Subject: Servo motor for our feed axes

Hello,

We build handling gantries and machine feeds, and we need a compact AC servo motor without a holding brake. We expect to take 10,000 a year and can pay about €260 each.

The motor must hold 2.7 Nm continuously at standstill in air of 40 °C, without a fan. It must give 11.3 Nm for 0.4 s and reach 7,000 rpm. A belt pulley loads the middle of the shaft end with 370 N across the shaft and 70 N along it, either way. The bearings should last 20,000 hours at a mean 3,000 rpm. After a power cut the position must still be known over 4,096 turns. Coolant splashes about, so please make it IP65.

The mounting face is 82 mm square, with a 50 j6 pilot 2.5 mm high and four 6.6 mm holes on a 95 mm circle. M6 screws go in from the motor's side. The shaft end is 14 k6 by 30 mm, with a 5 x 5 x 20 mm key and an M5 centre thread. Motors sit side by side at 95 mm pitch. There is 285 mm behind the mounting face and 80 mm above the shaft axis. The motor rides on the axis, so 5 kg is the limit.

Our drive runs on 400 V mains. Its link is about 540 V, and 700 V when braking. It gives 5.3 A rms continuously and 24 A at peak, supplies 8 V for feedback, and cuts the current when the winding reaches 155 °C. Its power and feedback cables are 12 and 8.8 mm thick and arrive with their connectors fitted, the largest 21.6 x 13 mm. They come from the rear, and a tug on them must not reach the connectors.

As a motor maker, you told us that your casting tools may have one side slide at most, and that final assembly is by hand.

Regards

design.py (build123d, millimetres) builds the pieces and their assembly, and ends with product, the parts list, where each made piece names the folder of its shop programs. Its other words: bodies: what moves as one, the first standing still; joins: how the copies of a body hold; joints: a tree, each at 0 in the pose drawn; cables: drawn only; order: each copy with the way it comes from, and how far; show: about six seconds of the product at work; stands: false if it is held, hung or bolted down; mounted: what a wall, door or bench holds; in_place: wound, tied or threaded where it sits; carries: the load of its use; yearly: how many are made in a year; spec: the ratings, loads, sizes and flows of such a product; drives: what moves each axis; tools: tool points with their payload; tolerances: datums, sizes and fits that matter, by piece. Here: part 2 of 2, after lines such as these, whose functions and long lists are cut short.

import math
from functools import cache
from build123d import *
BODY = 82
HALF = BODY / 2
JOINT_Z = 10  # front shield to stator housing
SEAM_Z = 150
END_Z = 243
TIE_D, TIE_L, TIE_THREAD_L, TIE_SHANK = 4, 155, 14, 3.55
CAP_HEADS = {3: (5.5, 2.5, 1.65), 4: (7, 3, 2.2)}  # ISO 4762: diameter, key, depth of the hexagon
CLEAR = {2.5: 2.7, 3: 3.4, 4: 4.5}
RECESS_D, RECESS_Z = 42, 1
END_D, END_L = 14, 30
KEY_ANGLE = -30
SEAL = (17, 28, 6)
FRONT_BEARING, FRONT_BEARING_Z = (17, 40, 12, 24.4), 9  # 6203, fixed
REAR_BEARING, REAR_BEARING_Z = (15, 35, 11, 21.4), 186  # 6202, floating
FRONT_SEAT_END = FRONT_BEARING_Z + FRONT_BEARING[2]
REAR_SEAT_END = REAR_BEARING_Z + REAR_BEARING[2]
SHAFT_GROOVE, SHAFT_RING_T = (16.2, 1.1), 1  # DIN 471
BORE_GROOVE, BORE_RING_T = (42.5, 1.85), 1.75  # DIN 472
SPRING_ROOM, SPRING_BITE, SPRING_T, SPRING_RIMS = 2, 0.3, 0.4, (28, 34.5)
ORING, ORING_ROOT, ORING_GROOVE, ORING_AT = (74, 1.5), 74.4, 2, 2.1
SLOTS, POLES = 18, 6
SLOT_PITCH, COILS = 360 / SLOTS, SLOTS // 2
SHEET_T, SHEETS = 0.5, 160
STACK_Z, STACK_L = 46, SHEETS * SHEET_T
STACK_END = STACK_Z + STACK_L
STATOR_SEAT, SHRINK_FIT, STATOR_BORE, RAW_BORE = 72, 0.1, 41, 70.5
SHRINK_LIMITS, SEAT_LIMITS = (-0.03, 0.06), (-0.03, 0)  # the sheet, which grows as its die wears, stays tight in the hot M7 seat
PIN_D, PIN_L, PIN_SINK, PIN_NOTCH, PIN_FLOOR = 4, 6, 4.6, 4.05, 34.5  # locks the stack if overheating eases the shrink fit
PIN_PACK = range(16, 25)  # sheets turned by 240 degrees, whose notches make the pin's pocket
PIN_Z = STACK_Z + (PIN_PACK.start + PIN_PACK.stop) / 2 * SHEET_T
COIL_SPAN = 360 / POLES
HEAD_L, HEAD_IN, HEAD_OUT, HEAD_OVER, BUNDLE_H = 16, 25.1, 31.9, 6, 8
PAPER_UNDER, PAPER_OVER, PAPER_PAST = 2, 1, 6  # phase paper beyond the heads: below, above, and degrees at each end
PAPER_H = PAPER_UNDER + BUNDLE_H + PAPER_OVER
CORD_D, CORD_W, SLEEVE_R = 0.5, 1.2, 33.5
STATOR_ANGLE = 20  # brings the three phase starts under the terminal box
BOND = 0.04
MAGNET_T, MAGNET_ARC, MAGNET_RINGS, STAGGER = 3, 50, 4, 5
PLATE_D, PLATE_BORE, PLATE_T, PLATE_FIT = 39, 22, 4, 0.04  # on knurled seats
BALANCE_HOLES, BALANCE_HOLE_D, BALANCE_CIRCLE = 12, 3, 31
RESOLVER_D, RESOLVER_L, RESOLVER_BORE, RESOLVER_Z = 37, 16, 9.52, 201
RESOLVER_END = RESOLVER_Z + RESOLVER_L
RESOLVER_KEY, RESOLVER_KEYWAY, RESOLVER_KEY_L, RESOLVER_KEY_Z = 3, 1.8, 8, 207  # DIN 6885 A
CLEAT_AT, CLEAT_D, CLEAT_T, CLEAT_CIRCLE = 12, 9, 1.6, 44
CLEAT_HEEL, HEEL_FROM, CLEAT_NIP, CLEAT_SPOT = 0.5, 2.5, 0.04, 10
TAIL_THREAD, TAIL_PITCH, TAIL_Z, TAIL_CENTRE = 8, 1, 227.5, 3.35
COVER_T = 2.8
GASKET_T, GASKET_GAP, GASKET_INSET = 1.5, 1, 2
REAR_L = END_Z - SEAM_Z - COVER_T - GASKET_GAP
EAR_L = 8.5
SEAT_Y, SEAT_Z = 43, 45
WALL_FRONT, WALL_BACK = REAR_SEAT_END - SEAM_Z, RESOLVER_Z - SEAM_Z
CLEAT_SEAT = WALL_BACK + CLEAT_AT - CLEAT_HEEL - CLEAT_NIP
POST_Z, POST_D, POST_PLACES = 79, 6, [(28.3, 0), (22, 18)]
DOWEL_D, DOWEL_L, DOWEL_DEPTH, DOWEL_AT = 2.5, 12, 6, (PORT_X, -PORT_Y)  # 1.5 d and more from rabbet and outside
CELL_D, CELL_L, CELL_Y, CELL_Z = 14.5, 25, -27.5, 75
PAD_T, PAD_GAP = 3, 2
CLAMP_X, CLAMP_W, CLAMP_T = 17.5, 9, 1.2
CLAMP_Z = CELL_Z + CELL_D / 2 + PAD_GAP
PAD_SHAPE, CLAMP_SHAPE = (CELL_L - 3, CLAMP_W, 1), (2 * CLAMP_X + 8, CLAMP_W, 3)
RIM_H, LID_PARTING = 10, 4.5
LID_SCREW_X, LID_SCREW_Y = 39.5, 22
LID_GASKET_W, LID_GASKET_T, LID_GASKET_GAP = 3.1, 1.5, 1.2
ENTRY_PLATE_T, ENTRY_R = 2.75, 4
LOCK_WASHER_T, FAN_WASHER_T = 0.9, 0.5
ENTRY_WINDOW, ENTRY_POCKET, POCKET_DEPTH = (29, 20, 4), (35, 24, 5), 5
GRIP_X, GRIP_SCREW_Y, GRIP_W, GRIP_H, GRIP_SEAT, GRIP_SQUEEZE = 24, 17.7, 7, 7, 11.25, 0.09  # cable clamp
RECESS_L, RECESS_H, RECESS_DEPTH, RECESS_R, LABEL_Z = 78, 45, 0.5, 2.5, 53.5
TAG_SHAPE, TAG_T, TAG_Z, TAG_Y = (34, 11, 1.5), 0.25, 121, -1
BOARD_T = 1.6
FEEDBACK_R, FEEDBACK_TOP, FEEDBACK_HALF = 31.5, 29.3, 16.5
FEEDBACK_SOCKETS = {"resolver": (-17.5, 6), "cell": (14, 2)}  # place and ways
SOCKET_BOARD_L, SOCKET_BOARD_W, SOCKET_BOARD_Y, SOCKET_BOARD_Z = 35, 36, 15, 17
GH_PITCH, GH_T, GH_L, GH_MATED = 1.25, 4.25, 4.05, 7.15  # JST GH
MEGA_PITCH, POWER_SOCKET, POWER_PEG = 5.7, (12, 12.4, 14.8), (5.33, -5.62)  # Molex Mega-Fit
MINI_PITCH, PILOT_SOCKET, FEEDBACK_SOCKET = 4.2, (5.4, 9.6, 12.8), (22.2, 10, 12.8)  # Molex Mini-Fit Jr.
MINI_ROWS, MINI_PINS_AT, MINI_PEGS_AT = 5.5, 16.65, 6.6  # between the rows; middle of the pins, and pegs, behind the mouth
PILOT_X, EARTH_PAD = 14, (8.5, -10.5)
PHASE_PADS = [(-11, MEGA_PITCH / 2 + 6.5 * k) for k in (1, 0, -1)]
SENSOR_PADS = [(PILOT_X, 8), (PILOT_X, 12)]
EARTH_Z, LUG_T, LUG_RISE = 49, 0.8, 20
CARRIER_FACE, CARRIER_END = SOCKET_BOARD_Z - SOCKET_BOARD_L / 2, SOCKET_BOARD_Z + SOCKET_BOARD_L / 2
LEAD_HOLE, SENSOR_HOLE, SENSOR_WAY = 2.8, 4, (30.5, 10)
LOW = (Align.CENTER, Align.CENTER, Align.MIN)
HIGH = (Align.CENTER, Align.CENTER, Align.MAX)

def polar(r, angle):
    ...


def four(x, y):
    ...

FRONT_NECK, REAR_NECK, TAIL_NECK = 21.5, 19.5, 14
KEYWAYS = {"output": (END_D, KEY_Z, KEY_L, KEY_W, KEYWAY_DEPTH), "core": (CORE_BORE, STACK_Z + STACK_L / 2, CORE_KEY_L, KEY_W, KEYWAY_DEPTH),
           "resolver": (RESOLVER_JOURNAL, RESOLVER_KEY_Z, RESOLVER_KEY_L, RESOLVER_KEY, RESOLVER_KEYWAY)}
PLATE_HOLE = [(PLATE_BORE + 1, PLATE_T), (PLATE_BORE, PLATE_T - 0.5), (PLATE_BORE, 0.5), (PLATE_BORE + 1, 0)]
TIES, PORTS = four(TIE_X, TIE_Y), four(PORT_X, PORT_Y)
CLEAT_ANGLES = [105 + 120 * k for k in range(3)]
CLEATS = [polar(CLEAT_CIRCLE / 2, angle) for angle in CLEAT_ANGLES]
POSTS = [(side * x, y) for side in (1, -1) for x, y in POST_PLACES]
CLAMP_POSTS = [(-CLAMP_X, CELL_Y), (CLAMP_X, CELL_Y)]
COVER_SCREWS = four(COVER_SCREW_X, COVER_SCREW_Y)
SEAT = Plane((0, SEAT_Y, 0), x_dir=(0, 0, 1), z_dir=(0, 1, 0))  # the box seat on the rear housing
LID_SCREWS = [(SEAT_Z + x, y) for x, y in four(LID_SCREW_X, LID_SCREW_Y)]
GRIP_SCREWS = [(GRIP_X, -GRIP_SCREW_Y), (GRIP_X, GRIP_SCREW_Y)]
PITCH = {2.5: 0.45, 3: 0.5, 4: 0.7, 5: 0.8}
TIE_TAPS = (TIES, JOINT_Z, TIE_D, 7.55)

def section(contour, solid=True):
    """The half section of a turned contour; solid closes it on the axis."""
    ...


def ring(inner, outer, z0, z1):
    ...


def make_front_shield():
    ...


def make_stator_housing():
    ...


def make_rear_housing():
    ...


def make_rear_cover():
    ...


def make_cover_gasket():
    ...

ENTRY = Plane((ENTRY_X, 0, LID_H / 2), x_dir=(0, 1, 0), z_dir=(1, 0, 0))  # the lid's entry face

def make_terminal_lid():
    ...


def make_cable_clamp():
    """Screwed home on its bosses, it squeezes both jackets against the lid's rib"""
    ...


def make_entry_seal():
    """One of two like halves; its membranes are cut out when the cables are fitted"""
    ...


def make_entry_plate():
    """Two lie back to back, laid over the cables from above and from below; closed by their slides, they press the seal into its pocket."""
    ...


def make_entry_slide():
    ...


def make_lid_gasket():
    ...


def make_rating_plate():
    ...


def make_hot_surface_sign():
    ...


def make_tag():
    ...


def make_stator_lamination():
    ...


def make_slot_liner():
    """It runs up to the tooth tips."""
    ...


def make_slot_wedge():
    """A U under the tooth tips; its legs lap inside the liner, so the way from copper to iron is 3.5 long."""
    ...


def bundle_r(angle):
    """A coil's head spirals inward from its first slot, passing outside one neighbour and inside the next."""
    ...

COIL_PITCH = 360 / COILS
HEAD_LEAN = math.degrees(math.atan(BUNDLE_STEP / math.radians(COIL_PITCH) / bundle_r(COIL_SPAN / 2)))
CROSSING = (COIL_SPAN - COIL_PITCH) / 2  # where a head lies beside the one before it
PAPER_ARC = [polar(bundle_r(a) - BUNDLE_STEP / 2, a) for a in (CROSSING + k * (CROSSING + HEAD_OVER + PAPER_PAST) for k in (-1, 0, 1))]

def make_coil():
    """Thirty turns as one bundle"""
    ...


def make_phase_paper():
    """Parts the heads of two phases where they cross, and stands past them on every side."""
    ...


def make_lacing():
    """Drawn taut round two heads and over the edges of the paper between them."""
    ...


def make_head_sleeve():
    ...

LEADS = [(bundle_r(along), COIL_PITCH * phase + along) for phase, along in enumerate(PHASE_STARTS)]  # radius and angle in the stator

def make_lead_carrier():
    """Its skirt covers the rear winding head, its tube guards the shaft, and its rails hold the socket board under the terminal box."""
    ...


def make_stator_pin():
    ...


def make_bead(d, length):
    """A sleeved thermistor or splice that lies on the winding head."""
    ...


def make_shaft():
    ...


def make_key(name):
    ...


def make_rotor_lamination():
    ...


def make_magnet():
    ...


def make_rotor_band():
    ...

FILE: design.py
def make_balancing_plate():
    with BuildPart() as p:
        revolve(section([*PLATE_HOLE, (PLATE_D, 0), (PLATE_D, PLATE_T)], solid=False), Axis.Z)
        with PolarLocations(BALANCE_CIRCLE / 2, BALANCE_HOLES):
            Hole(BALANCE_HOLE_D / 2)
    return p.part


# ---------------------------------------------------------------- bearings and seals
def chamfered_ring(inner, outer, width, c=0.3):
    return section([(inner + 2 * c, 0), (outer - 2 * c, 0), (outer, c), (outer, width - c), (outer - 2 * c, width), (inner + 2 * c, width),
                    (inner, width - c), (inner, c)], solid=False)


def make_inner_ring(bore, outside, width, land):
    with BuildPart() as p:
        revolve(section([(bore + 1, 0), (land, 0), (land, width), (bore + 1, width), (bore, width - 0.5), (bore, 0.5)], solid=False), Axis.Z)
        with Locations((0, 0, width / 2)):  # raceway
            Torus((bore + outside) / 4, (outside - bore) / 8 + 0.01, mode=Mode.SUBTRACT)
    return p.part


def make_outer_ring(bore, outside, width, land):
    with BuildPart() as p:
        revolve(chamfered_ring(land + 0.2, outside, width), Axis.Z)
        with Locations((0, 0, width / 2)):  # the row of balls
            Torus((bore + outside) / 4, (outside - bore) / 8)
        for z in (0, width):  # the seals lie below the ring's faces
            revolve(ring(land, outside - 5.5, z - 0.3, z + 0.3), Axis.Z, mode=Mode.SUBTRACT)
    return p.part


def make_shaft_ring():
    r = SHAFT_GROOVE[0] / 2
    with BuildPart() as p:
        with BuildSketch():
            with Locations((-0.4, 0)):
                Circle(r + 1.9)
            with Locations((r + 1.6, 0)):
                RectangleRounded(4.2, 9, 1.5)
            Circle(r, mode=Mode.SUBTRACT)
            with Locations((r + 1.7, 0)):
                Rectangle(8, 1.5, mode=Mode.SUBTRACT)
                with GridLocations(1, 5.2, 1, 2):
                    Circle(0.85, mode=Mode.SUBTRACT)
        extrude(amount=SHAFT_RING_T)
    return p.part


def make_bore_ring():
    r = BORE_GROOVE[0] / 2
    with BuildPart() as p:
        with BuildSketch():
            Circle(r)
            with Locations((0.8, 0)):
                Circle(r - 3.1, mode=Mode.SUBTRACT)
            with Locations((r - 4, 0)):
                RectangleRounded(5, 17, 2)
                Rectangle(12, 7, mode=Mode.SUBTRACT)
                with GridLocations(1, 12, 1, 2):
                    Circle(1.25, mode=Mode.SUBTRACT)
        extrude(amount=BORE_RING_T)
    return p.part


def make_wave_spring():
    """Three waves, 4.5 high when free; drawn a little into both seats"""
    rise = (SPRING_ROOM - SPRING_T) / 2 + SPRING_BITE
    rims = [Edge.make_spline([Vector(*polar(d / 2, a), rise * math.cos(math.radians(3 * a)) - SPRING_T / 2) for a in range(0, 360, 15)], periodic=True)
            for d in SPRING_RIMS]
    with BuildPart() as p:
        add(Solid.extrude(Face.make_surface_from_curves(*rims), (0, 0, SPRING_T)))
    return p.part


def make_shaft_seal():
    bore, outside, width = SEAL
    with BuildPart() as p:
        revolve(section([(outside + 0.1, 0), (outside + 0.1, width - 0.6), (outside - 0.8, width), (bore + 1.6, width), (bore + 1.4, 3.6), (bore - 0.3, 1.8),
                         (bore + 1.4, 0.6), (bore + 3, 0.6), (bore + 3, width - 1.5), (outside - 3, width - 1.5), (outside - 3, 0)], solid=False), Axis.Z)
    return p.part


def make_torus(bore, cord):
    with BuildPart() as p:
        Torus((bore + cord) / 2, cord / 2)
    return p.part


# ---------------------------------------------------------------- feedback and electrics
def make_resolver_stator():
    with BuildPart() as p:
        revolve(chamfered_ring(20.6, RESOLVER_D - 0.03, RESOLVER_L), Axis.Z)
        revolve(ring(RESOLVER_D - 2.4, RESOLVER_D, CLEAT_AT, CLEAT_AT + 2), Axis.Z, mode=Mode.SUBTRACT)
        for z0, z1 in ((0, 1), (6.5, 8), (RESOLVER_L - 1, RESOLVER_L)):  # transformer in front, wound stack behind
            revolve(ring(0, RESOLVER_D - 4.5, z0, z1), Axis.Z, mode=Mode.SUBTRACT)
    return p.part


def make_resolver_rotor():
    with BuildPart() as p:
        revolve(chamfered_ring(RESOLVER_BORE, TAIL_NECK, RESOLVER_L), Axis.Z)
        for z0, z1 in ((1, 6.5), (8, RESOLVER_L - 1)):
            revolve(ring(TAIL_NECK - 1, 20, z0, z1), Axis.Z)
        with Locations((RESOLVER_BORE / 2, 0)):  # keyway
            Box(2 * (RESOLVER_KEY - RESOLVER_KEYWAY + 0.2), RESOLVER_KEY + BOND, RESOLVER_L, align=LOW, mode=Mode.SUBTRACT)
    return p.part


def make_cleat():
    """A bridge: the heel stands on the housing outboard of the screw, and the toe takes two fifths of its pull on the flank of the resolver's groove."""
    with BuildPart() as p:
        Cylinder(CLEAT_D / 2, CLEAT_HEEL, align=HIGH)
        split(bisect_by=Plane.YZ.offset(HEEL_FROM))
        Cylinder(CLEAT_D / 2, CLEAT_T, align=LOW)
        Hole(CLEAR[2.5] / 2)
    return p.part


def make_feedback_board():
    with BuildPart() as p:
        with BuildSketch():
            Circle(FEEDBACK_R)
            with Locations((0, -FEEDBACK_HALF)):  # leaves the cell free
                Rectangle(BODY, FEEDBACK_HALF + FEEDBACK_TOP, align=(Align.CENTER, Align.MIN), mode=Mode.INTERSECT)
            with Locations(*POSTS):
                Circle(CLEAR[2.5] / 2, mode=Mode.SUBTRACT)
            with Locations((0, FEEDBACK_TOP - MINI_PINS_AT)), GridLocations(MINI_PITCH, MINI_ROWS, 5, 2):  # pins and pegs of the feedback socket
                Circle(0.9, mode=Mode.SUBTRACT)
            with Locations((0, FEEDBACK_TOP - MINI_PEGS_AT)), GridLocations(4 * MINI_PITCH, 1, 2, 1):
                Circle(1.5, mode=Mode.SUBTRACT)
        extrude(amount=BOARD_T)
    return p.part


def make_socket_board():
    with BuildPart() as p:
        with BuildSketch():
            RectangleRounded(SOCKET_BOARD_L, SOCKET_BOARD_W, 1)
            with Locations(*four(MEGA_PITCH / 2, MEGA_PITCH / 2), POWER_PEG, *PHASE_PADS, EARTH_PAD):
                Circle(0.9, mode=Mode.SUBTRACT)
            with Locations((PILOT_X, 0)), GridLocations(1, MINI_ROWS, 1, 2):
                Circle(0.7, mode=Mode.SUBTRACT)
        extrude(amount=BOARD_T)
    return p.part


def make_cell():
    with BuildPart() as p:
        Cylinder(CELL_D / 2, CELL_L, rotation=(0, 90, 0))
        fillet(p.edges().filter_by(GeomType.CIRCLE), 0.8)
    return p.part


def make_cell_pad():
    with BuildPart() as p:
        with BuildSketch():
            RectangleRounded(*PAD_SHAPE)
        extrude(amount=PAD_T)
    return p.part


def make_cell_clamp():
    with BuildPart() as p:
        with BuildSketch():
            RectangleRounded(*CLAMP_SHAPE)
            with GridLocations(2 * CLAMP_X, 1, 2, 1):
                Circle(CLEAR[2.5] / 2, mode=Mode.SUBTRACT)
        extrude(amount=CLAMP_T)
    return p.part


def gh_width(ways):
    return GH_PITCH * (ways - 1) + 2.5


def make_gh_socket(ways):
    """Mouth toward +Z, with a keyway on +Y."""
    with BuildPart() as p:
        Box(gh_width(ways) + 2, GH_T, GH_L, align=LOW)
        with Locations((0, 0, 1)):
            Box(gh_width(ways) + 0.1, 2.7, GH_L, align=LOW, mode=Mode.SUBTRACT)
            with Locations((0, 1.5)):
                Box(2.1, 2, GH_L, align=LOW, mode=Mode.SUBTRACT)
    return p.part


def make_gh_plug(ways):
    with BuildPart() as p:
        with Locations((0, 0, 1)):
            Box(gh_width(ways), 2.6, GH_L - 1, align=LOW)
            with Locations((0, 1.5)):
                Box(2, 1, GH_L - 1, align=LOW)
        with Locations((0, 0, GH_L)):
            Box(gh_width(ways), GH_T - 0.2, GH_MATED - GH_L, align=LOW)
    return p.part


def make_header(size, pitch, columns, rows=2):
    """A square cell for each pin, mouth toward +Z, and the ramp for the plug's latch on +Y; without tails and pegs"""
    width, depth, height = size
    with BuildPart() as p:
        Box(*size, align=LOW)
        with Locations((0, 0, 3)), GridLocations(pitch, pitch, columns, rows):
            Box(pitch - 0.6, pitch - 0.6, height, align=LOW, mode=Mode.SUBTRACT)
            Box(1.1, 1.1, height - 5, align=LOW)
        with BuildSketch(Plane.YZ):
            Polygon((depth / 2, height - 6), (depth / 2 + 1.4, height - 6), (depth / 2, height - 2.5), align=None)
        extrude(amount=1.7, both=True)
    return p.part


LUG_BARREL = Pos(0, 5, LUG_T / 2) * Rot(LUG_RISE - 90, 0, 0)


def make_earth_lug():
    with BuildPart() as p:
        with BuildSketch():
            Circle(4)
            Rectangle(3.4, 5.2, align=(Align.CENTER, Align.MIN))
            Circle(2.15, mode=Mode.SUBTRACT)
        extrude(amount=LUG_T)
        with Locations(LUG_BARREL):
            Box(3, LUG_T, 3, align=LOW)
            with Locations((0, 0, 2.5)):
                Cylinder(1.7, 5, align=LOW)
    return p.part


# ---------------------------------------------------------------- fasteners
def shank(d, length):
    return [(0.76 * d, -length), (d, 0.12 * d - length), (d, 0)]


def make_cap_screw(d, stem):
    head, key, depth = CAP_HEADS[d]
    with BuildPart() as p:
        revolve(section([*stem, (head, 0), (head, 0.9 * d), (0.9 * head, d)]), Axis.Z)
        with BuildSketch(Plane.XY.offset(d)):
            RegularPolygon(key / 2, 6, major_radius=False)
        extrude(amount=-depth, mode=Mode.SUBTRACT)
    return p.part


def make_tie_screw():
    """Class 10.9, tightened to 1.7 Nm; the slim shank stretches as the housing warms."""
    run_out = TIE_THREAD_L - TIE_L
    return make_cap_screw(TIE_D, [*shank(TIE_D, TIE_L)[:2], (TIE_D, run_out), (TIE_SHANK, run_out), (TIE_SHANK, -0.3), (TIE_SHANK + 0.6, 0)])


def make_pan_screw(d, length):
    head, height = {2.5: (5, 2.1), 3: (5.6, 2.4), 4: (8, 3.1)}[d]
    with BuildPart() as p:
        revolve(section([*shank(d, length), (head, 0), (head, height)]), Axis.Z)
        fillet(p.edges().filter_by(GeomType.CIRCLE).sort_by(Axis.Z)[-1], height / 2)
        for angle in (0, 90):
            with BuildSketch(Plane.XZ.rotated((0, 0, angle))):
                Polygon((-0.2 * d, 0.35 * height), (0.2 * d, 0.35 * height), (0.55 * d, height), (-0.55 * d, height), align=None)
            extrude(amount=0.12 * d, both=True, mode=Mode.SUBTRACT)
    return p.part


def make_washer(bore, outside, thickness):
    """A lock washer, pressed flat and without its slit or teeth"""
    with BuildPart() as p:
        revolve(ring(bore, outside, 0, thickness), Axis.Z)
    return p.part


def make_resolver_nut():
    with BuildPart() as p:
        with BuildSketch():
            RegularPolygon(6.5, 6, major_radius=False)
        extrude(amount=9.2)
        revolve(section([(12.8, 0), (15.2, 0.8), (15.2, 6), (12.8, 6.8), (12.2, 6.8), (10.4, 9.2)]), Axis.Z, mode=Mode.INTERSECT)
        Hole(TAIL_THREAD / 2)
    return p.part


def make_dowel():
    with BuildPart() as p:
        Cylinder(DOWEL_D / 2 + 0.04, DOWEL_L, align=LOW)  # the ridges of its three grooves
        chamfer(p.edges().filter_by(GeomType.CIRCLE), 0.4)
    return p.part


# ---------------------------------------------------------------- places
MOTOR = Plane((0, 0, HALF), x_dir=(0, 1, 0), z_dir=(1, 0, 0)).location
ROTOR = MOTOR * Rot(0, 0, KEY_ANGLE)
STATOR = MOTOR * Rot(0, 0, STATOR_ANGLE)
REAR = MOTOR * Pos(0, 0, SEAM_Z)
BOX = REAR * SEAT.location
LID = BOX * Pos(SEAT_Z, 0)
ENTRY_FACE = LID * ENTRY.location
SOCKET_BOARD = BOX * Pos(SOCKET_BOARD_Z, 0, SOCKET_BOARD_Y - SEAT_Y)
FEEDBACK_BOARD = REAR * Pos(0, 0, POST_Z)
CELL = REAR * Pos(0, CELL_Y, CELL_Z)
EARTH = BOX * Pos(EARTH_Z, 0) * Rot(0, 0, 120)
ENTRY_PLATES = [ENTRY_FACE * Pos(0, 0, ENTRY_PLATE_T) * Rot(turn, 0, 0) for turn in (180, 0)]
STACK_MID, HEAD_END = STACK_Z + STACK_L / 2, STACK_END + HEAD_L
CROSSINGS = [STATOR * Rot(0, 0, k * COIL_PITCH) * Pos(0, 0, STACK_MID + side * (STACK_L / 2 + HEAD_L + PAPER_OVER - PAPER_H / 2))
             for side in (-1, 1) for k in range(COILS)]
BEAD_D, BEAD_L = 3.2, 9
THERMISTOR, STAR_POINT = [STATOR * Rot(0, 0, COIL_SPAN / 2 + turn) * Pos(bundle_r(COIL_SPAN / 2), 0, HEAD_END + BEAD_D / 2) * Rot(0, 0, HEAD_LEAN)
                          for turn in (0, -COIL_PITCH)]


def in_keyway(name):
    d, z, _, _, depth = KEYWAYS[name]
    return ROTOR * Pos(d / 2 - depth, 0, z)


def at_edge(name):
    """A side-entry socket at the feedback board's lower edge."""
    return FEEDBACK_BOARD * Pos(FEEDBACK_SOCKETS[name][0], 1 + GH_L - FEEDBACK_HALF, BOARD_T + GH_T / 2) * Rot(90, 0, 0)


if __name__ == "__main__":
    stator_lamination, rotor_lamination = make_stator_lamination(), make_rotor_lamination()
    liner, wedge, coil, paper, lacing = make_slot_liner(), make_slot_wedge(), make_coil(), make_phase_paper(), make_lacing()
    magnet, balancing_plate, oring, cleat = make_magnet(), make_balancing_plate(), make_torus(*ORING), make_cleat()
    tie_screw, cover_screw, dowel = make_tie_screw(), make_cap_screw(3, shank(3, 10)), make_dowel()
    lid_screw, entry_screw, grip_screw, small_screw = make_pan_screw(4, 16), make_pan_screw(4, 12), make_pan_screw(3, 12), make_pan_screw(2.5, 6)
    lock_washer, fan_washer = make_washer(4.1, 7.6, LOCK_WASHER_T), make_washer(4.3, 8, FAN_WASHER_T)
    entry_seal, entry_plate, entry_slide = make_entry_seal(), make_entry_plate(), make_entry_slide()
    assembly = Compound(children=[
        MOTOR * Pos(0, 0, JOINT_Z) * make_stator_housing(),  # Stator housing-1
        MOTOR * make_front_shield(),  # Front shield-1
        REAR * make_rear_housing(),  # Rear housing-1
        *[MOTOR * Pos(0, 0, z) * oring for z in (JOINT_Z - ORING_AT, SEAM_Z + ORING_AT)],  # Housing seal
        *[MOTOR * Pos(*DOWEL_AT, z) * dowel for z in (JOINT_Z - DOWEL_DEPTH, SEAM_Z + DOWEL_DEPTH - DOWEL_L)],  # Dowel
        *[REAR * Pos(x, y, EAR_L) * tie_screw for x, y in TIES],  # Tie screw
        *[STATOR * Rot(0, 0, 240 * (k in PIN_PACK)) * Pos(0, 0, STACK_Z + k * SHEET_T) * stator_lamination for k in range(SHEETS)],  # Stator lamination
        MOTOR * Pos(0, -PIN_FLOOR, PIN_Z) * Rot(90, 0, 0) * make_stator_pin(),  # Stator pin-1
        *[STATOR * Rot(0, 0, k * SLOT_PITCH) * Pos(0, 0, STACK_MID) * liner for k in range(SLOTS)],  # Slot liner
        *[STATOR * Rot(0, 0, k * SLOT_PITCH) * Pos(0, 0, STACK_MID) * wedge for k in range(SLOTS)],  # Slot wedge
        *[STATOR * Rot(0, 0, k * COIL_PITCH) * Pos(0, 0, STACK_MID) * coil for k in range(COILS)],  # Stator coil
        *[place * paper for place in CROSSINGS],  # Phase paper
        *[place * Pos(*PAPER_ARC[1]) * Rot(0, 0, CROSSING) * Rot(180 * (k < COILS), 0, 0) * lacing for k, place in enumerate(CROSSINGS)],  # Lacing
        STATOR * Pos(0, 0, STACK_Z - HEAD_L) * make_head_sleeve(),  # Head sleeve-1
        REAR * make_lead_carrier(),  # Lead carrier-1
        THERMISTOR * make_bead(BEAD_D, BEAD_L),  # Thermistor-1
        STAR_POINT * make_bead(BEAD_D, BEAD_L),  # Star splice-1
        ROTOR * make_shaft(),  # Shaft-1
        in_keyway("output") * make_key("output"),  # Output key-1
        in_keyway("core") * make_key("core"),  # Core key-1
        in_keyway("resolver") * make_key("resolver"),  # Resolver key-1
        *[ROTOR * Pos(0, 0, STACK_Z + k * SHEET_T) * rotor_lamination for k in range(SHEETS)],  # Rotor lamination
        *[ROTOR * Pos(0, 0, z) * balancing_plate for z in (STACK_Z - PLATE_T, STACK_END)],  # Balancing plate
        *[ROTOR * Rot(0, 0, pole * 360 / POLES + (row - 1.5) * STAGGER - MAGNET_ARC / 2) * Pos(0, 0, STACK_Z + row * STACK_L / MAGNET_RINGS) * magnet
          for row in range(MAGNET_RINGS) for pole in range(POLES)],  # Rotor magnet
        ROTOR * Pos(0, 0, STACK_Z) * make_rotor_band(),  # Rotor band-1
        MOTOR * Pos(0, 0, FRONT_BEARING_Z) * make_inner_ring(*FRONT_BEARING),  # Front bearing inner-1
        MOTOR * Pos(0, 0, FRONT_BEARING_Z) * make_outer_ring(*FRONT_BEARING),  # Front bearing outer-1
        MOTOR * Pos(0, 0, REAR_BEARING_Z) * make_inner_ring(*REAR_BEARING),  # Rear bearing inner-1
        MOTOR * Pos(0, 0, REAR_BEARING_Z) * make_outer_ring(*REAR_BEARING),  # Rear bearing outer-1
        ROTOR * Pos(0, 0, FRONT_BEARING_Z - SHAFT_RING_T) * make_shaft_ring(),  # Shaft circlip-1
        MOTOR * Pos(0, 0, FRONT_SEAT_END) * make_bore_ring(),  # Bore circlip-1
        MOTOR * Pos(0, 0, REAR_SEAT_END + SPRING_ROOM / 2) * make_wave_spring(),  # Wave spring-1
        MOTOR * Pos(0, 0, RECESS_Z) * make_shaft_seal(),  # Shaft seal-1
        MOTOR * Pos(0, 0, RECESS_Z + 1.8) * make_torus(SEAL[0] + 3, 1.4),  # Seal garter-1
        MOTOR * Pos(0, 0, RESOLVER_Z) * make_resolver_stator(),  # Resolver stator-1
        ROTOR * Pos(0, 0, RESOLVER_Z) * make_resolver_rotor(),  # Resolver rotor-1
        ROTOR * Pos(0, 0, RESOLVER_END) * make_resolver_nut(),  # Resolver nut-1
        *[REAR * Pos(x, y, CLEAT_SEAT + CLEAT_HEEL) * Rot(0, 0, angle) * cleat for angle, (x, y) in zip(CLEAT_ANGLES, CLEATS)],  # Resolver cleat
        *[REAR * Pos(x, y, CLEAT_SEAT + CLEAT_HEEL + CLEAT_T) * small_screw for x, y in CLEATS],  # Cleat screw
        FEEDBACK_BOARD * make_feedback_board(),  # Feedback board-1
        *[FEEDBACK_BOARD * Pos(x, y, BOARD_T) * small_screw for x, y in POSTS],  # Feedback board screw
        FEEDBACK_BOARD * Pos(0, FEEDBACK_TOP - FEEDBACK_SOCKET[2], -FEEDBACK_SOCKET[1] / 2) * Rot(-90, 0, 0) * make_header(FEEDBACK_SOCKET, MINI_PITCH, 5),  # Feedback socket-1
        at_edge("resolver") * make_gh_socket(6),  # Resolver socket-1
        at_edge("cell") * make_gh_socket(2),  # Cell socket-1
        at_edge("resolver") * make_gh_plug(6),  # Resolver plug-1
        at_edge("cell") * make_gh_plug(2),  # Cell plug-1
        CELL * make_cell(),  # Backup cell-1
        REAR * Pos(0, CELL_Y, CLAMP_Z - PAD_T) * make_cell_pad(),  # Cell pad-1
        REAR * Pos(0, CELL_Y, CLAMP_Z) * make_cell_clamp(),  # Cell clamp-1
        *[REAR * Pos(x, y, CLAMP_Z + CLAMP_T) * small_screw for x, y in CLAMP_POSTS],  # Clamp screw
        REAR * Pos(0, 0, REAR_L + (GASKET_GAP - GASKET_T) / 2) * make_cover_gasket(),  # Cover gasket-1
        MOTOR * Pos(0, 0, END_Z - COVER_T) * make_rear_cover(),  # Rear cover-1
        *[MOTOR * Pos(x, y, END_Z) * cover_screw for x, y in COVER_SCREWS],  # Cover screw
        SOCKET_BOARD * make_socket_board(),  # Socket board-1
        SOCKET_BOARD * Pos(0, 0, BOARD_T) * Rot(0, 0, 180) * make_header(POWER_SOCKET, MEGA_PITCH, 2),  # Power socket-1
        SOCKET_BOARD * Pos(PILOT_X, 0, BOARD_T) * Rot(0, 0, 180) * make_header(PILOT_SOCKET, MINI_PITCH, 1),  # Pilot socket-1
        EARTH * make_earth_lug(),  # Earth lug-1
        EARTH * Pos(0, 0, LUG_T) * lock_washer,  # Earth washer-1
        EARTH * Pos(0, 0, LUG_T + LOCK_WASHER_T) * make_pan_screw(4, 8),  # Earth screw-1
        LID * Pos(0, 0, LID_GASKET_GAP - LID_GASKET_T) * make_lid_gasket(),  # Lid gasket-1
        LID * make_terminal_lid(),  # Terminal lid-1
        *[BOX * Pos(x, y, RIM_H) * fan_washer for x, y in LID_SCREWS],  # Lid washer
        *[BOX * Pos(x, y, RIM_H + FAN_WASHER_T) * lid_screw for x, y in LID_SCREWS],  # Lid screw
        LID * Pos(GRIP_X, 0, GRIP_SEAT - GRIP_H) * make_cable_clamp(),  # Cable clamp-1
        *[LID * Pos(x, y, GRIP_SEAT - GRIP_H) * Rot(180, 0, 0) * grip_screw for x, y in GRIP_SCREWS],  # Cable clamp screw
        *[ENTRY_FACE * Pos(0, 0, -POCKET_DEPTH / 2) * Rot(turn, 0, 0) * entry_seal for turn in (0, 180)],  # Entry seal
        *[place * entry_slide for place in ENTRY_PLATES],  # Entry slide
        *[place * entry_plate for place in ENTRY_PLATES],  # Entry plate
        *[ENTRY_PLATES[1] * Pos(x, 0, ENTRY_PLATE_T) * lock_washer for x in (-LID_SCREW_Y, LID_SCREW_Y)],  # Entry washer
        *[ENTRY_PLATES[1] * Pos(x, 0, ENTRY_PLATE_T + LOCK_WASHER_T) * entry_screw for x in (-LID_SCREW_Y, LID_SCREW_Y)],  # Entry screw
        Pos(LABEL_Z, RECESS_DEPTH - HALF, HALF) * Rot(90, 0, 0) * make_rating_plate(),  # Rating plate-1
        Pos(TAG_Z, -HALF, HALF + TAG_Y) * Rot(90, 0, 0) * make_tag(),  # Tag-1
        Pos(STACK_MID, 0, BODY) * make_hot_surface_sign(),  # Hot surface sign-1
    ])


# ---------------------------------------------------------------- wiring
def via(place, at, way):
    """A point of a cable and its direction, both given in a place."""
    point = (place * Pos(*at)).position
    ahead = ((place * Pos(*at) * Pos(*way)).position - point).normalized()
    return ["stator", [round(v, 2) for v in point], [round(v, 3) for v in ahead]]


def round_head(r, angle, lift, way=(0, 1, 0)):
    """Behind the rear winding head; way is (outward, onward, rearward)."""
    return via(STATOR * Rot(0, 0, angle), (r, 0, HEAD_END + lift), way)


def wire(d, colour, *points):
    return {"d": d, "finish": f"{colour} plastic", "through": list(points)}


def ways(count, pitch=GH_PITCH):
    return [(k - (count - 1) / 2) * pitch for k in range(count)]


OUT, IN = (0, 0, 1), (0, 0, -1)
JUMPER_LIFT, CARRIER_LIFT = PAPER_OVER + CORD_D + 0.8, SEAM_Z + CARRIER_FACE - HEAD_END
cables = []
# Leads and jumpers are sleeved; each lead goes straight through its hole in the carrier to the board, with no slack
for phase, ((r, first), pad, colour) in enumerate(zip(LEADS, PHASE_PADS, ("red", "white", "blue"))):
    cables.append(wire(1.8, colour, round_head(r, first, 0, OUT), round_head(r, first, CARRIER_LIFT, OUT), via(SOCKET_BOARD, (*pad, BOARD_T), IN)))
    for start in (first, first + 120):  # the phase's three coils in series
        cables.append(wire(1.2, colour, round_head(r, start + 4, 0, (0, 1, 1)), *[round_head(r, start + a, JUMPER_LIFT) for a in (16, 45, 75, 106)],
                           round_head(r, start + 120, 0, (0, 1, -1))))
    tail = [round_head(r, first + 256, JUMPER_LIFT)] if phase < 2 else []
    cables.append(wire(1.2, colour, round_head(r, first + 244, 0, (0, 1, 1)), *tail, via(STAR_POINT, ((phase - 1) * 0.8, -BEAD_L / 2, 0), (0, 1, 0))))
for x, pad in zip(ways(2), SENSOR_PADS):
    cables.append(wire(1.2, "yellow", via(THERMISTOR, (x, -BEAD_L / 2, 0), (0, -1, 0)), round_head(SENSOR_WAY[0] + x, SENSOR_WAY[1], CARRIER_LIFT - 1, OUT),
                       via(SOCKET_BOARD, (0, 23.5 + x, 5), (1, -0.3, 0.3)), via(SOCKET_BOARD, (pad[0] - 4, pad[1] + 4, 8.5 - x), (1, -1, 0)),
                       via(SOCKET_BOARD, (*pad, BOARD_T), IN)))
for x, colour in zip(ways(6), ("white", "green", "red", "black", "yellow", "blue")):
    cables.append(wire(0.8, colour, via(REAR, (0.7 * x - 11, -0.7 * x - 8.5, WALL_BACK + RESOLVER_L - 1), OUT),
                       via(at_edge("resolver"), (x, -8, GH_MATED - 2), (-0.3, 0.4, 1)), via(at_edge("resolver"), (x, -3, GH_MATED + 3), (0, 1, 0)),
                       via(at_edge("resolver"), (x, 0, GH_MATED), IN)))
for x, colour in zip(ways(2), ("red", "black")):
    cables.append(wire(0.8, colour, via(CELL, (2 + 3 * x, *polar(CELL_D / 2, 30)), (1, 0, 0.8)), via(REAR, (10.2, -22 - 0.7 * x, POST_Z + 3.8), (1, 0, 0)),
                       via(at_edge("cell"), (x, 0, GH_MATED), IN)))
cables.append(wire(2, "green-yellow", via(EARTH * LUG_BARREL, (0, 0, 7.5), OUT), via(BOX, (SOCKET_BOARD_Z + EARTH_PAD[0], EARTH_PAD[1], -4), IN),
                   via(SOCKET_BOARD, (*EARTH_PAD, BOARD_T), IN)))

# ---------------------------------------------------------------- product
def copies(name, count):
    return [f"{name}-{k + 1}" for k in range(count)]


def put(names, way, travel):
    return {"put": [names] if isinstance(names, str) else names, "from": list(way), "travel": travel}


def radial(angle, length=1):
    return [0, *polar(length, angle)]


def made(name, material, finish, **more):
    return {name: {"folder": name.lower().replace(" ", "_"), "material": material, "finish": finish, **more}}


def bought(name, what, finish, material, grams, **more):
    return {name: {"bought": what, "finish": finish, "material": material, "grams": grams, **more}}


def thread(d, start, end, male=False):
    return {"male": male, "d": d, "pitch": PITCH[d], "from": list(start), "to": list(end)}


FRONT, BACK, UP, DOWN, NEAR = (-1, 0, 0), (1, 0, 0), (0, 0, 1), (0, 0, -1), (0, -1, 0)
PAINT, IVORY = "#1b1c1c paint", "#e8e2d0 plastic"
STATOR_SHEETS, ROTOR_SHEETS = copies("Stator lamination", SHEETS), copies("Rotor lamination", SHEETS)
LINERS, WEDGES, WINDING, LACINGS = copies("Slot liner", SLOTS), copies("Slot wedge", SLOTS), copies("Stator coil", COILS), copies("Lacing", 2 * COILS)
PAPERS = copies("Phase paper", 2 * COILS)
MAGNETS = copies("Rotor magnet", POLES * MAGNET_RINGS)
RESOLVER = "frameless brushless resolver size 15, one speed, 7 V 10 kHz, ratio 0.5, rotor with keyway"
SHAFT_SEAL = "radial shaft seal, form A, 17x28x6 FKM"

product = {
    "name": "AC servo motor, 82 mm flange, 2.7 Nm",
    "yearly": 10000,
    "pieces": {
        # The shield's rim is bare like its mounting face
        **made("Front shield", "aluminium A380", "aluminium", threads=[thread(TIE_D, (*at, JOINT_Z), (*at, JOINT_Z - TIE_TAPS[3])) for at in TIES]),
        **made("Stator housing", "aluminium 6063-T6", PAINT),
        **made("Rear housing", "aluminium A380", PAINT),
        **made("Rear cover", "aluminium A380", PAINT),
        **made("Terminal lid", "aluminium A380", PAINT),
        **made("Cable clamp", "aluminium A380", "aluminium"),
        **made("Entry seal", "rubber NBR", "black rubber"),
        **made("Entry plate", "aluminium A380", PAINT),
        **made("Entry slide", "PA6-GF30 V0", "black plastic"),
        **made("Cover gasket", "foam", "black rubber"),  # closed-cell silicone sponge
        **made("Lid gasket", "rubber NBR", "black rubber"),
        **made("Rating plate", "PET", "#2a2b2e plastic"),
        **made("Tag", "PET", "#d9b83a plastic"),
        # The strip comes insulated on both faces (C5), and both stacks are built to length, within half a sheet
        **made("Stator lamination", "electrical steel M400-50A", "steel"),
        **made("Rotor lamination", "electrical steel M400-50A", "steel"),
        **made("Slot liner", "PET", "white plastic"),
        **made("Slot wedge", "PET", IVORY),
        **made("Phase paper", "PET", IVORY),
        **made("Head sleeve", "PET", "white plastic"),
        **made("Lead carrier", "PPS-GF40", "#6b4a2b plastic"),
        **made("Tie screw", "bolt steel 23MnB4", "blackened steel", threads=[thread(TIE_D, (0, 0, TIE_THREAD_L - TIE_L), (0, 0, -TIE_L), male=True)]),
        **made("Shaft", "steel C45", "steel"),
        **made("Balancing plate", "brass C360", "brass"),
        **made("Feedback board", "FR4", "green plastic"),
        **made("Socket board", "FR4", "green plastic"),
        **made("Cell clamp", "galvanised steel DX51D", "zinc steel"),
        **made("Cell pad", "foam", "dark grey plastic"),  # closed-cell silicone sponge
        **bought("Stator coil", "enamelled copper winding wire 0.8 mm IEC 60317-13 grade 2, 8.3 m for 30 turns", "copper", "copper", 38),
        **bought("Lacing", "polyester lacing cord, class F", "white plastic", "fabric", 0.05),
        **bought("Rotor magnet", "sintered NdFeB arc magnet N38UH, 180 C, 50 degrees, 3 x 20", "nickel", "NdFeB", 7),
        **bought("Rotor band", "resin-impregnated glass banding tape 0.3 mm", "#c9a55c plastic", "glass fibre", 6),
        **bought("Thermistor", "NTC winding thermistor 10k, 180 C, in two shrink sleeves with double-insulated leads: reinforced insulation, tested at 4 kV", "#b5651d plastic", "epoxy", 0.5),
        **bought("Star splice", "insulated crimp splice 1.5 mm2", IVORY, "copper", 0.5),
        **bought("Output key", "parallel key DIN 6885 A 5x5x20", "steel", "steel C45", 3.7),
        **bought("Core key", "parallel key DIN 6885 A 5x5x70", "steel", "steel C45", 13.5),
        **bought("Resolver key", "parallel key DIN 6885 A 3x3x8", "steel", "steel C45", 0.5),
        # Both bearings are sealed, with C3 play and high-temperature grease
        "Front bearing inner": {"bought": "BEARING 6203"},
        "Front bearing outer": {"bought": "BEARING 6203"},
        "Rear bearing inner": {"bought": "BEARING 6202"},
        "Rear bearing outer": {"bought": "BEARING 6202"},
        **bought("Shaft circlip", "circlip DIN 471 17x1", "blackened steel", "spring steel", 0.9, flexible=True),
        **bought("Bore circlip", "circlip DIN 472 40x1.75", "blackened steel", "spring steel", 5, flexible=True),
        **bought("Wave spring", "wave spring for 35 mm bearing bore, 28 x 34.5 x 0.4, free 4.5, 90 N at 2", "blackened steel", "spring steel", 0.8, flexible=True),
        **bought("Shaft seal", SHAFT_SEAL, "black rubber", "rubber FKM", 4),
        **bought("Seal garter", SHAFT_SEAL, "steel", "stainless spring steel 301", 0.4),
        "Housing seal": {"bought": "ORING 74x1.5", "material": "rubber FKM"},
        **bought("Resolver stator", RESOLVER, "steel", "steel", 60),
        **bought("Resolver rotor", RESOLVER, "copper", "steel", 25),
        **bought("Resolver cleat", "synchro clamp 9 mm for M2.5", "stainless steel", "stainless steel 303", 0.9),
        "Resolver nut": {"bought": "ISO10511 M8x1"},
        **bought("Backup cell", "primary lithium cell ER14250S 3.6 V 0.8 Ah, high-temperature grade 130 C, not rechargeable, sleeved, with leads", "#5b3f8c plastic", "steel", 10),
        # The drive's plugs latch on these three; the widest, 21.6 x 13 with its latch, passes the lid's window and the clamp's rib
        **bought("Power socket", "connector Molex Mega-Fit 76829, 2 x 2, vertical, gold, 600 V 26 A, 120 C", "black plastic", "PA6", 4),
        **bought("Pilot socket", "connector Molex Mini-Fit Jr. 5566-02A, vertical, 600 V 9 A, 105 C", IVORY, "PA6", 0.8),
        **bought("Feedback socket", "connector Molex Mini-Fit Jr. 5569-10A2, right-angle, gold, 105 C", IVORY, "PA6", 4.5),
        **bought("Resolver socket", "connector JST SM06B-GHS-TB, 105 C", IVORY, "PA6", 0.2),
        **bought("Cell socket", "connector JST SM02B-GHS-TB, 105 C", IVORY, "PA6", 0.1),
        **bought("Resolver plug", "connector JST GHR-06V-S, 105 C", "white plastic", "PBT-GF30", 0.2),
        **bought("Cell plug", "connector JST GHR-02V-S, 105 C", "white plastic", "PBT-GF30", 0.1),
        **bought("Earth lug", "ring terminal DIN 46234 4-1", "tin", "copper", 0.7),
        **bought("Earth washer", "lock washer DIN 127 4", "zinc steel", "steel", 0.2),
        **bought("Entry washer", "lock washer DIN 127 4", "blackened steel", "steel", 0.2),
        # The washers' teeth cut through the paint, and earth the lid through its four screws; the seat faces are left bare too
        **bought("Lid washer", "serrated lock washer DIN 6798 A 4.3", "zinc steel", "spring steel", 0.1),
        "Stator pin": {"bought": "ISO2338 4x6"},
        **bought("Dowel", "grooved pin ISO 8740 2.5x12", "steel", "steel", 0.5),
        **bought("Hot surface sign", "warning sign ISO 7010 W017 hot surface, 26 mm triangle, self-adhesive polyester, 150 C", "#f5b800 plastic", "PET", 0.1),
        "Cover screw": {"bought": "ISO4762 M3x10", "finish": "blackened steel"},
        "Lid screw": {"bought": "ISO7045 M4x16", "finish": "blackened steel"},
        "Entry screw": {"bought": "ISO7045 M4x12", "finish": "blackened steel"},
        "Earth screw": {"bought": "ISO7045 M4x8"},
        "Cable clamp screw": {"bought": "ISO7045 M3x12"},
        "Feedback board screw": {"bought": "ISO7045 M2.5x6"},
        "Cleat screw": {"bought": "ISO7045 M2.5x6"},
        "Clamp screw": {"bought": "ISO7045 M2.5x6"},
    },
    "tolerances": {"Stator lamination": {"features": [{"at": [0, (STATOR_SEAT + SHRINK_FIT) / 2, SHEET_T / 2], "size": list(SHRINK_LIMITS)}]},
                   "Stator housing": {"features": [{"at": [0, STATOR_SEAT / 2, STACK_MID - JOINT_Z], "size": list(SEAT_LIMITS)}]}},
    "bodies": {
        "stator": ["Stator housing-1"],
        "rotor": ["Shaft-1", "Output key-1", "Core key-1", *ROTOR_SHEETS, *MAGNETS, "Rotor band-1", *copies("Balancing plate", 2), "Front bearing inner-1",
                  "Rear bearing inner-1", "Shaft circlip-1", "Resolver key-1", "Resolver rotor-1", "Resolver nut-1"],
    },
    # Screws without a lock washer are set with thread locker
    "joins": [
        # The stack is laser-welded along its grooves, shrunk in and pinned; retaining compound seals the pin.
        # Varnish bonds the winding and its insulation; a liner or magnet is bonded to every sheet that it touches
        *[[a, b, "weld"] for a, b in zip(STATOR_SHEETS, STATOR_SHEETS[1:])],
        *[[sheet, "Stator housing-1", "press"] for sheet in STATOR_SHEETS],
        ["Stator pin-1", "Stator housing-1", "press"],
        *[[name, STATOR_SHEETS[SHEETS // 2], "glue"] for name in LINERS],
        *[[WINDING[k], names[(2 * k + step) % SLOTS], "glue"] for k in range(COILS) for step in (0, 3) for names in (LINERS, WEDGES)],
        *[[name, WINDING[k % COILS], "tie"] for k, name in enumerate(LACINGS)],
        *[[name, WINDING[k % COILS], "glue"] for k, name in enumerate(PAPERS)],
        ["Head sleeve-1", STATOR_SHEETS[0], "glue"], ["Lead carrier-1", STATOR_SHEETS[-1], "glue"], ["Socket board-1", "Lead carrier-1", "glue"],
        ["Thermistor-1", WINDING[0], "glue"], ["Star splice-1", WINDING[-1], "glue"],
        *[[sheet, "Shaft-1", "glue"] for sheet in ROTOR_SHEETS],
        *[[name, ROTOR_SHEETS[(2 * (k // POLES) + 1) * SHEETS // (2 * MAGNET_RINGS)], "glue"] for k, name in enumerate(MAGNETS)],
        *[["Rotor band-1", name, "glue"] for name in MAGNETS],
        *[[name, "Shaft-1", "press"] for name in ("Output key-1", "Core key-1", "Resolver key-1", *copies("Balancing plate", 2), "Front bearing inner-1", "Rear bearing inner-1")],
        ["Shaft seal-1", "Front shield-1", "press"], ["Dowel-1", "Front shield-1", "press"], ["Dowel-2", "Rear housing-1", "press"],
        ["Bore circlip-1", "Front shield-1", "snap"], ["Shaft circlip-1", "Shaft-1", "snap"],
        *[[f"{name} socket-1", "Feedback board-1", "solder"] for name in ("Feedback", "Resolver", "Cell")],
        *[[f"{name} socket-1", "Socket board-1", "solder"] for name in ("Power", "Pilot")],
        # The plugs are held by their contacts and by latches that aren't drawn
        *[[f"{name} plug-1", f"{name} socket-1", "press"] for name in ("Resolver", "Cell")],
        ["Lid gasket-1", "Terminal lid-1", "glue"],
        ["Cell pad-1", "Cell clamp-1", "glue"], ["Rating plate-1", "Stator housing-1", "glue"], ["Tag-1", "Stator housing-1", "glue"],
        ["Hot surface sign-1", "Stator housing-1", "glue"],
    ],
    "joints": [{"name": "shaft", "type": "hinge", "on": "stator", "moves": "rotor", "at": [FRONT_BEARING_Z + FRONT_BEARING[2] / 2, 0, HALF], "axis": [1, 0, 0]}],
    "drives": [{"joint": "shaft", "by": [STATOR_SHEETS[0], MAGNETS[0]], "rated": 2.7, "peak": 11.3, "speed": 7000 * 6, "brake": False}],
    "tools": [{"on": "Shaft-1", "at": [-END_L / 2, 0, HALF], "payload_kg": 37}],
    "carries": [{"on": ["Shaft-1"], "newtons": 370}],
    # Rails; the drive stands in a cabinet, and its two cables plug in under the lid, from above, through the windows in the box seat:
    #   U V W, inverter on a 300 to 700 V link (500 V rms at most), 5.3 A rms at standstill and 24 A rms (34 A amplitude) for 0.4 s:
    #     power socket (600 V, 26 A), socket board, red, white and blue leads, star splice
    #   earth: power socket, socket board, green-yellow wire, ring lug on a screw of its own; the lid through its serrated washers
    #   thermistor, to the drive's input, which cuts the current at 155 C: pilot socket, 8 mm from the phases' copper, yellow pair
    #   8 V 30 mA, memory bus, resolver excitation 7 V 10 kHz, sine and cosine: feedback socket, feedback board, six resolver leads
    #   3.6 V 15 uA, backup cell: red and black pair, 1k resistor and blocking diode, turn counter
    # Fuses, current limit and stop circuit are the drive's.
    "cables": cables,
    "order": [
        {"group": "socket board", "steps": [{"put": ["Socket board-1"]}, put(["Power socket-1", "Pilot socket-1"], UP, 10)]},
        {"group": "wound stator", "steps": [
            {"put": STATOR_SHEETS[:1]},
            *[put(sheet, BACK, 5) for sheet in STATOR_SHEETS[1:]],
            put(LINERS, BACK, 90),
            # One stroke of the inserter pulls in the coils and, behind them, the wedges; the heads are formed afterwards
            put(WEDGES, BACK, 90),
            *[{"put": [name], "in_place": "wound"} for name in WINDING],
            put(PAPERS[:COILS], FRONT, 15), put(PAPERS[COILS:], BACK, 15),
            {"put": LACINGS, "in_place": "tied"},
            put(["Thermistor-1", "Star splice-1"], BACK, 10),
            put("Head sleeve-1", FRONT, 20), put("Lead carrier-1", BACK, 30),
            put("@socket board", BACK, 40)]},  # the five leads are soldered in here, in the open
        {"group": "housed stator", "steps": [{"put": ["Stator housing-1"]}, put("@wound stator", BACK, 130), put("Stator pin-1", DOWN, 10),
                                             put("Housing seal-1", FRONT, 10), put("Housing seal-2", BACK, 10)]},
        {"group": "rotor", "steps": [
            {"put": ["Shaft-1"]}, put("Balancing plate-1", FRONT, 80), put(["Core key-1", "Resolver key-1"], radial(KEY_ANGLE), 15),
            *[put(sheet, BACK, 185) for sheet in ROTOR_SHEETS],
            put("Balancing plate-2", BACK, 105),
            *[put(name, radial(KEY_ANGLE + k % POLES * 360 / POLES + (k // POLES - 1.5) * STAGGER), 10) for k, name in enumerate(MAGNETS)],
            {"put": ["Rotor band-1"], "in_place": "wound"}]},
        {"group": "rear end", "steps": [{"put": ["Rear housing-1"]}, put("Dowel-2", FRONT, 15), put("Wave spring-1", FRONT, 60)]},
        {"group": "feedback board", "steps": [{"put": ["Feedback board-1"]}, put(["Resolver socket-1", "Cell socket-1"], BACK, 10), put("Feedback socket-1", FRONT, 10)]},
        {"group": "lid", "steps": [{"put": ["Terminal lid-1"]}, put("Lid gasket-1", DOWN, 10), put("Cable clamp-1", DOWN, 15), put(copies("Cable clamp screw", 2), DOWN, 20)]},
        {"group": "cell clamp", "steps": [{"put": ["Cell clamp-1"]}, put("Cell pad-1", FRONT, 10)]},
        {"put": ["Front shield-1"]}, put("Dowel-1", BACK, 25),
        put(["Front bearing inner-1", "Front bearing outer-1"], BACK, 25), put("Bore circlip-1", BACK, 10),
        put("@rotor", BACK, 60), put("Shaft circlip-1", FRONT, 45), put("@housed stator", BACK, 220),
        put(["Rear bearing inner-1", "Rear bearing outer-1"], BACK, 45),  # an anvil backs the shaft's drive end, so the front bearing takes none of the force
        put(["Shaft seal-1", "Seal garter-1"], FRONT, 45),  # greased, over a sleeve that covers the keyway
        put("@rear end", BACK, 90), put(copies("Tie screw", 4), BACK, 240),  # the earth wire lies flat on the socket board, under the window
        put(["Resolver stator-1", "Resolver rotor-1"], BACK, 45), put("Resolver nut-1", BACK, 30),
        *[{"put": [name], "path": [radial(angle, 1.1), [35, 0, 0]]} for angle, name in zip(CLEAT_ANGLES, copies("Resolver cleat", 3))],
        put(copies("Cleat screw", 3), BACK, 35),  # tightened once direct current in two phases holds the rotor and the resolver is turned to its zero
        put("@feedback board", BACK, 20), put(copies("Feedback board screw", 4), BACK, 20),
        {"put": ["Resolver plug-1"], "path": [[0, 0, -3.2], [15, 0, 0]]},
        put("Backup cell-1", BACK, 25), {"put": ["Cell plug-1"], "path": [[0, 0, -3.2], [15, 0, 0]]},
        put("@cell clamp", BACK, 15), put(copies("Clamp screw", 2), BACK, 15),
        put("Cover gasket-1", BACK, 10), put("Rear cover-1", BACK, 10), put(copies("Cover screw", 4), BACK, 15),
        put("Earth lug-1", UP, 15), put("Earth washer-1", UP, 15), put("Earth screw-1", UP, 20),
        put("@lid", UP, 20), put(copies("Lid washer", 4), UP, 30), put(copies("Lid screw", 4), UP, 40),
        *[put(name, BACK, 10) for name in ("Entry seal-2", "Entry seal-1", "Entry plate-1", "Entry slide-1", "Entry slide-2", "Entry plate-2")],
        put(copies("Entry washer", 2), BACK, 10), put(copies("Entry screw", 2), BACK, 20),
        put(["Rating plate-1", "Tag-1"], NEAR, 10), put("Hot surface sign-1", UP, 10), put("Output key-1", radial(KEY_ANGLE), 15),
    ],
    "show": [{"move": {"shaft": 90}, "seconds": 0.7}, {"move": {"shaft": 180}, "seconds": 0.7}, {"move": {"shaft": 1260}, "seconds": 2.6, "steady": True},
             {"move": {"shaft": 0}, "seconds": 2}],
    "stands": False,
    "mounted": ["Front shield-1"],
    "spec": {
        "grams": 4500, "size": [285, 82, 112.5], "ip": 65, "volts": 400,
        "mates": [["Front shield-1", "PCD 95"], ["Shaft-1", "M5"]],
        "loads": [{"joint": "shaft", "newton_metres": 11.3}, {"on": "Shaft-1", "newtons": 370, "way": [0, 0, -1], "at": [-END_L / 2, 0, HALF]},
                  {"on": "Shaft-1", "newtons": 70, "way": [1, 0, 0], "at": [-END_L, 0, HALF]}],
    },
}
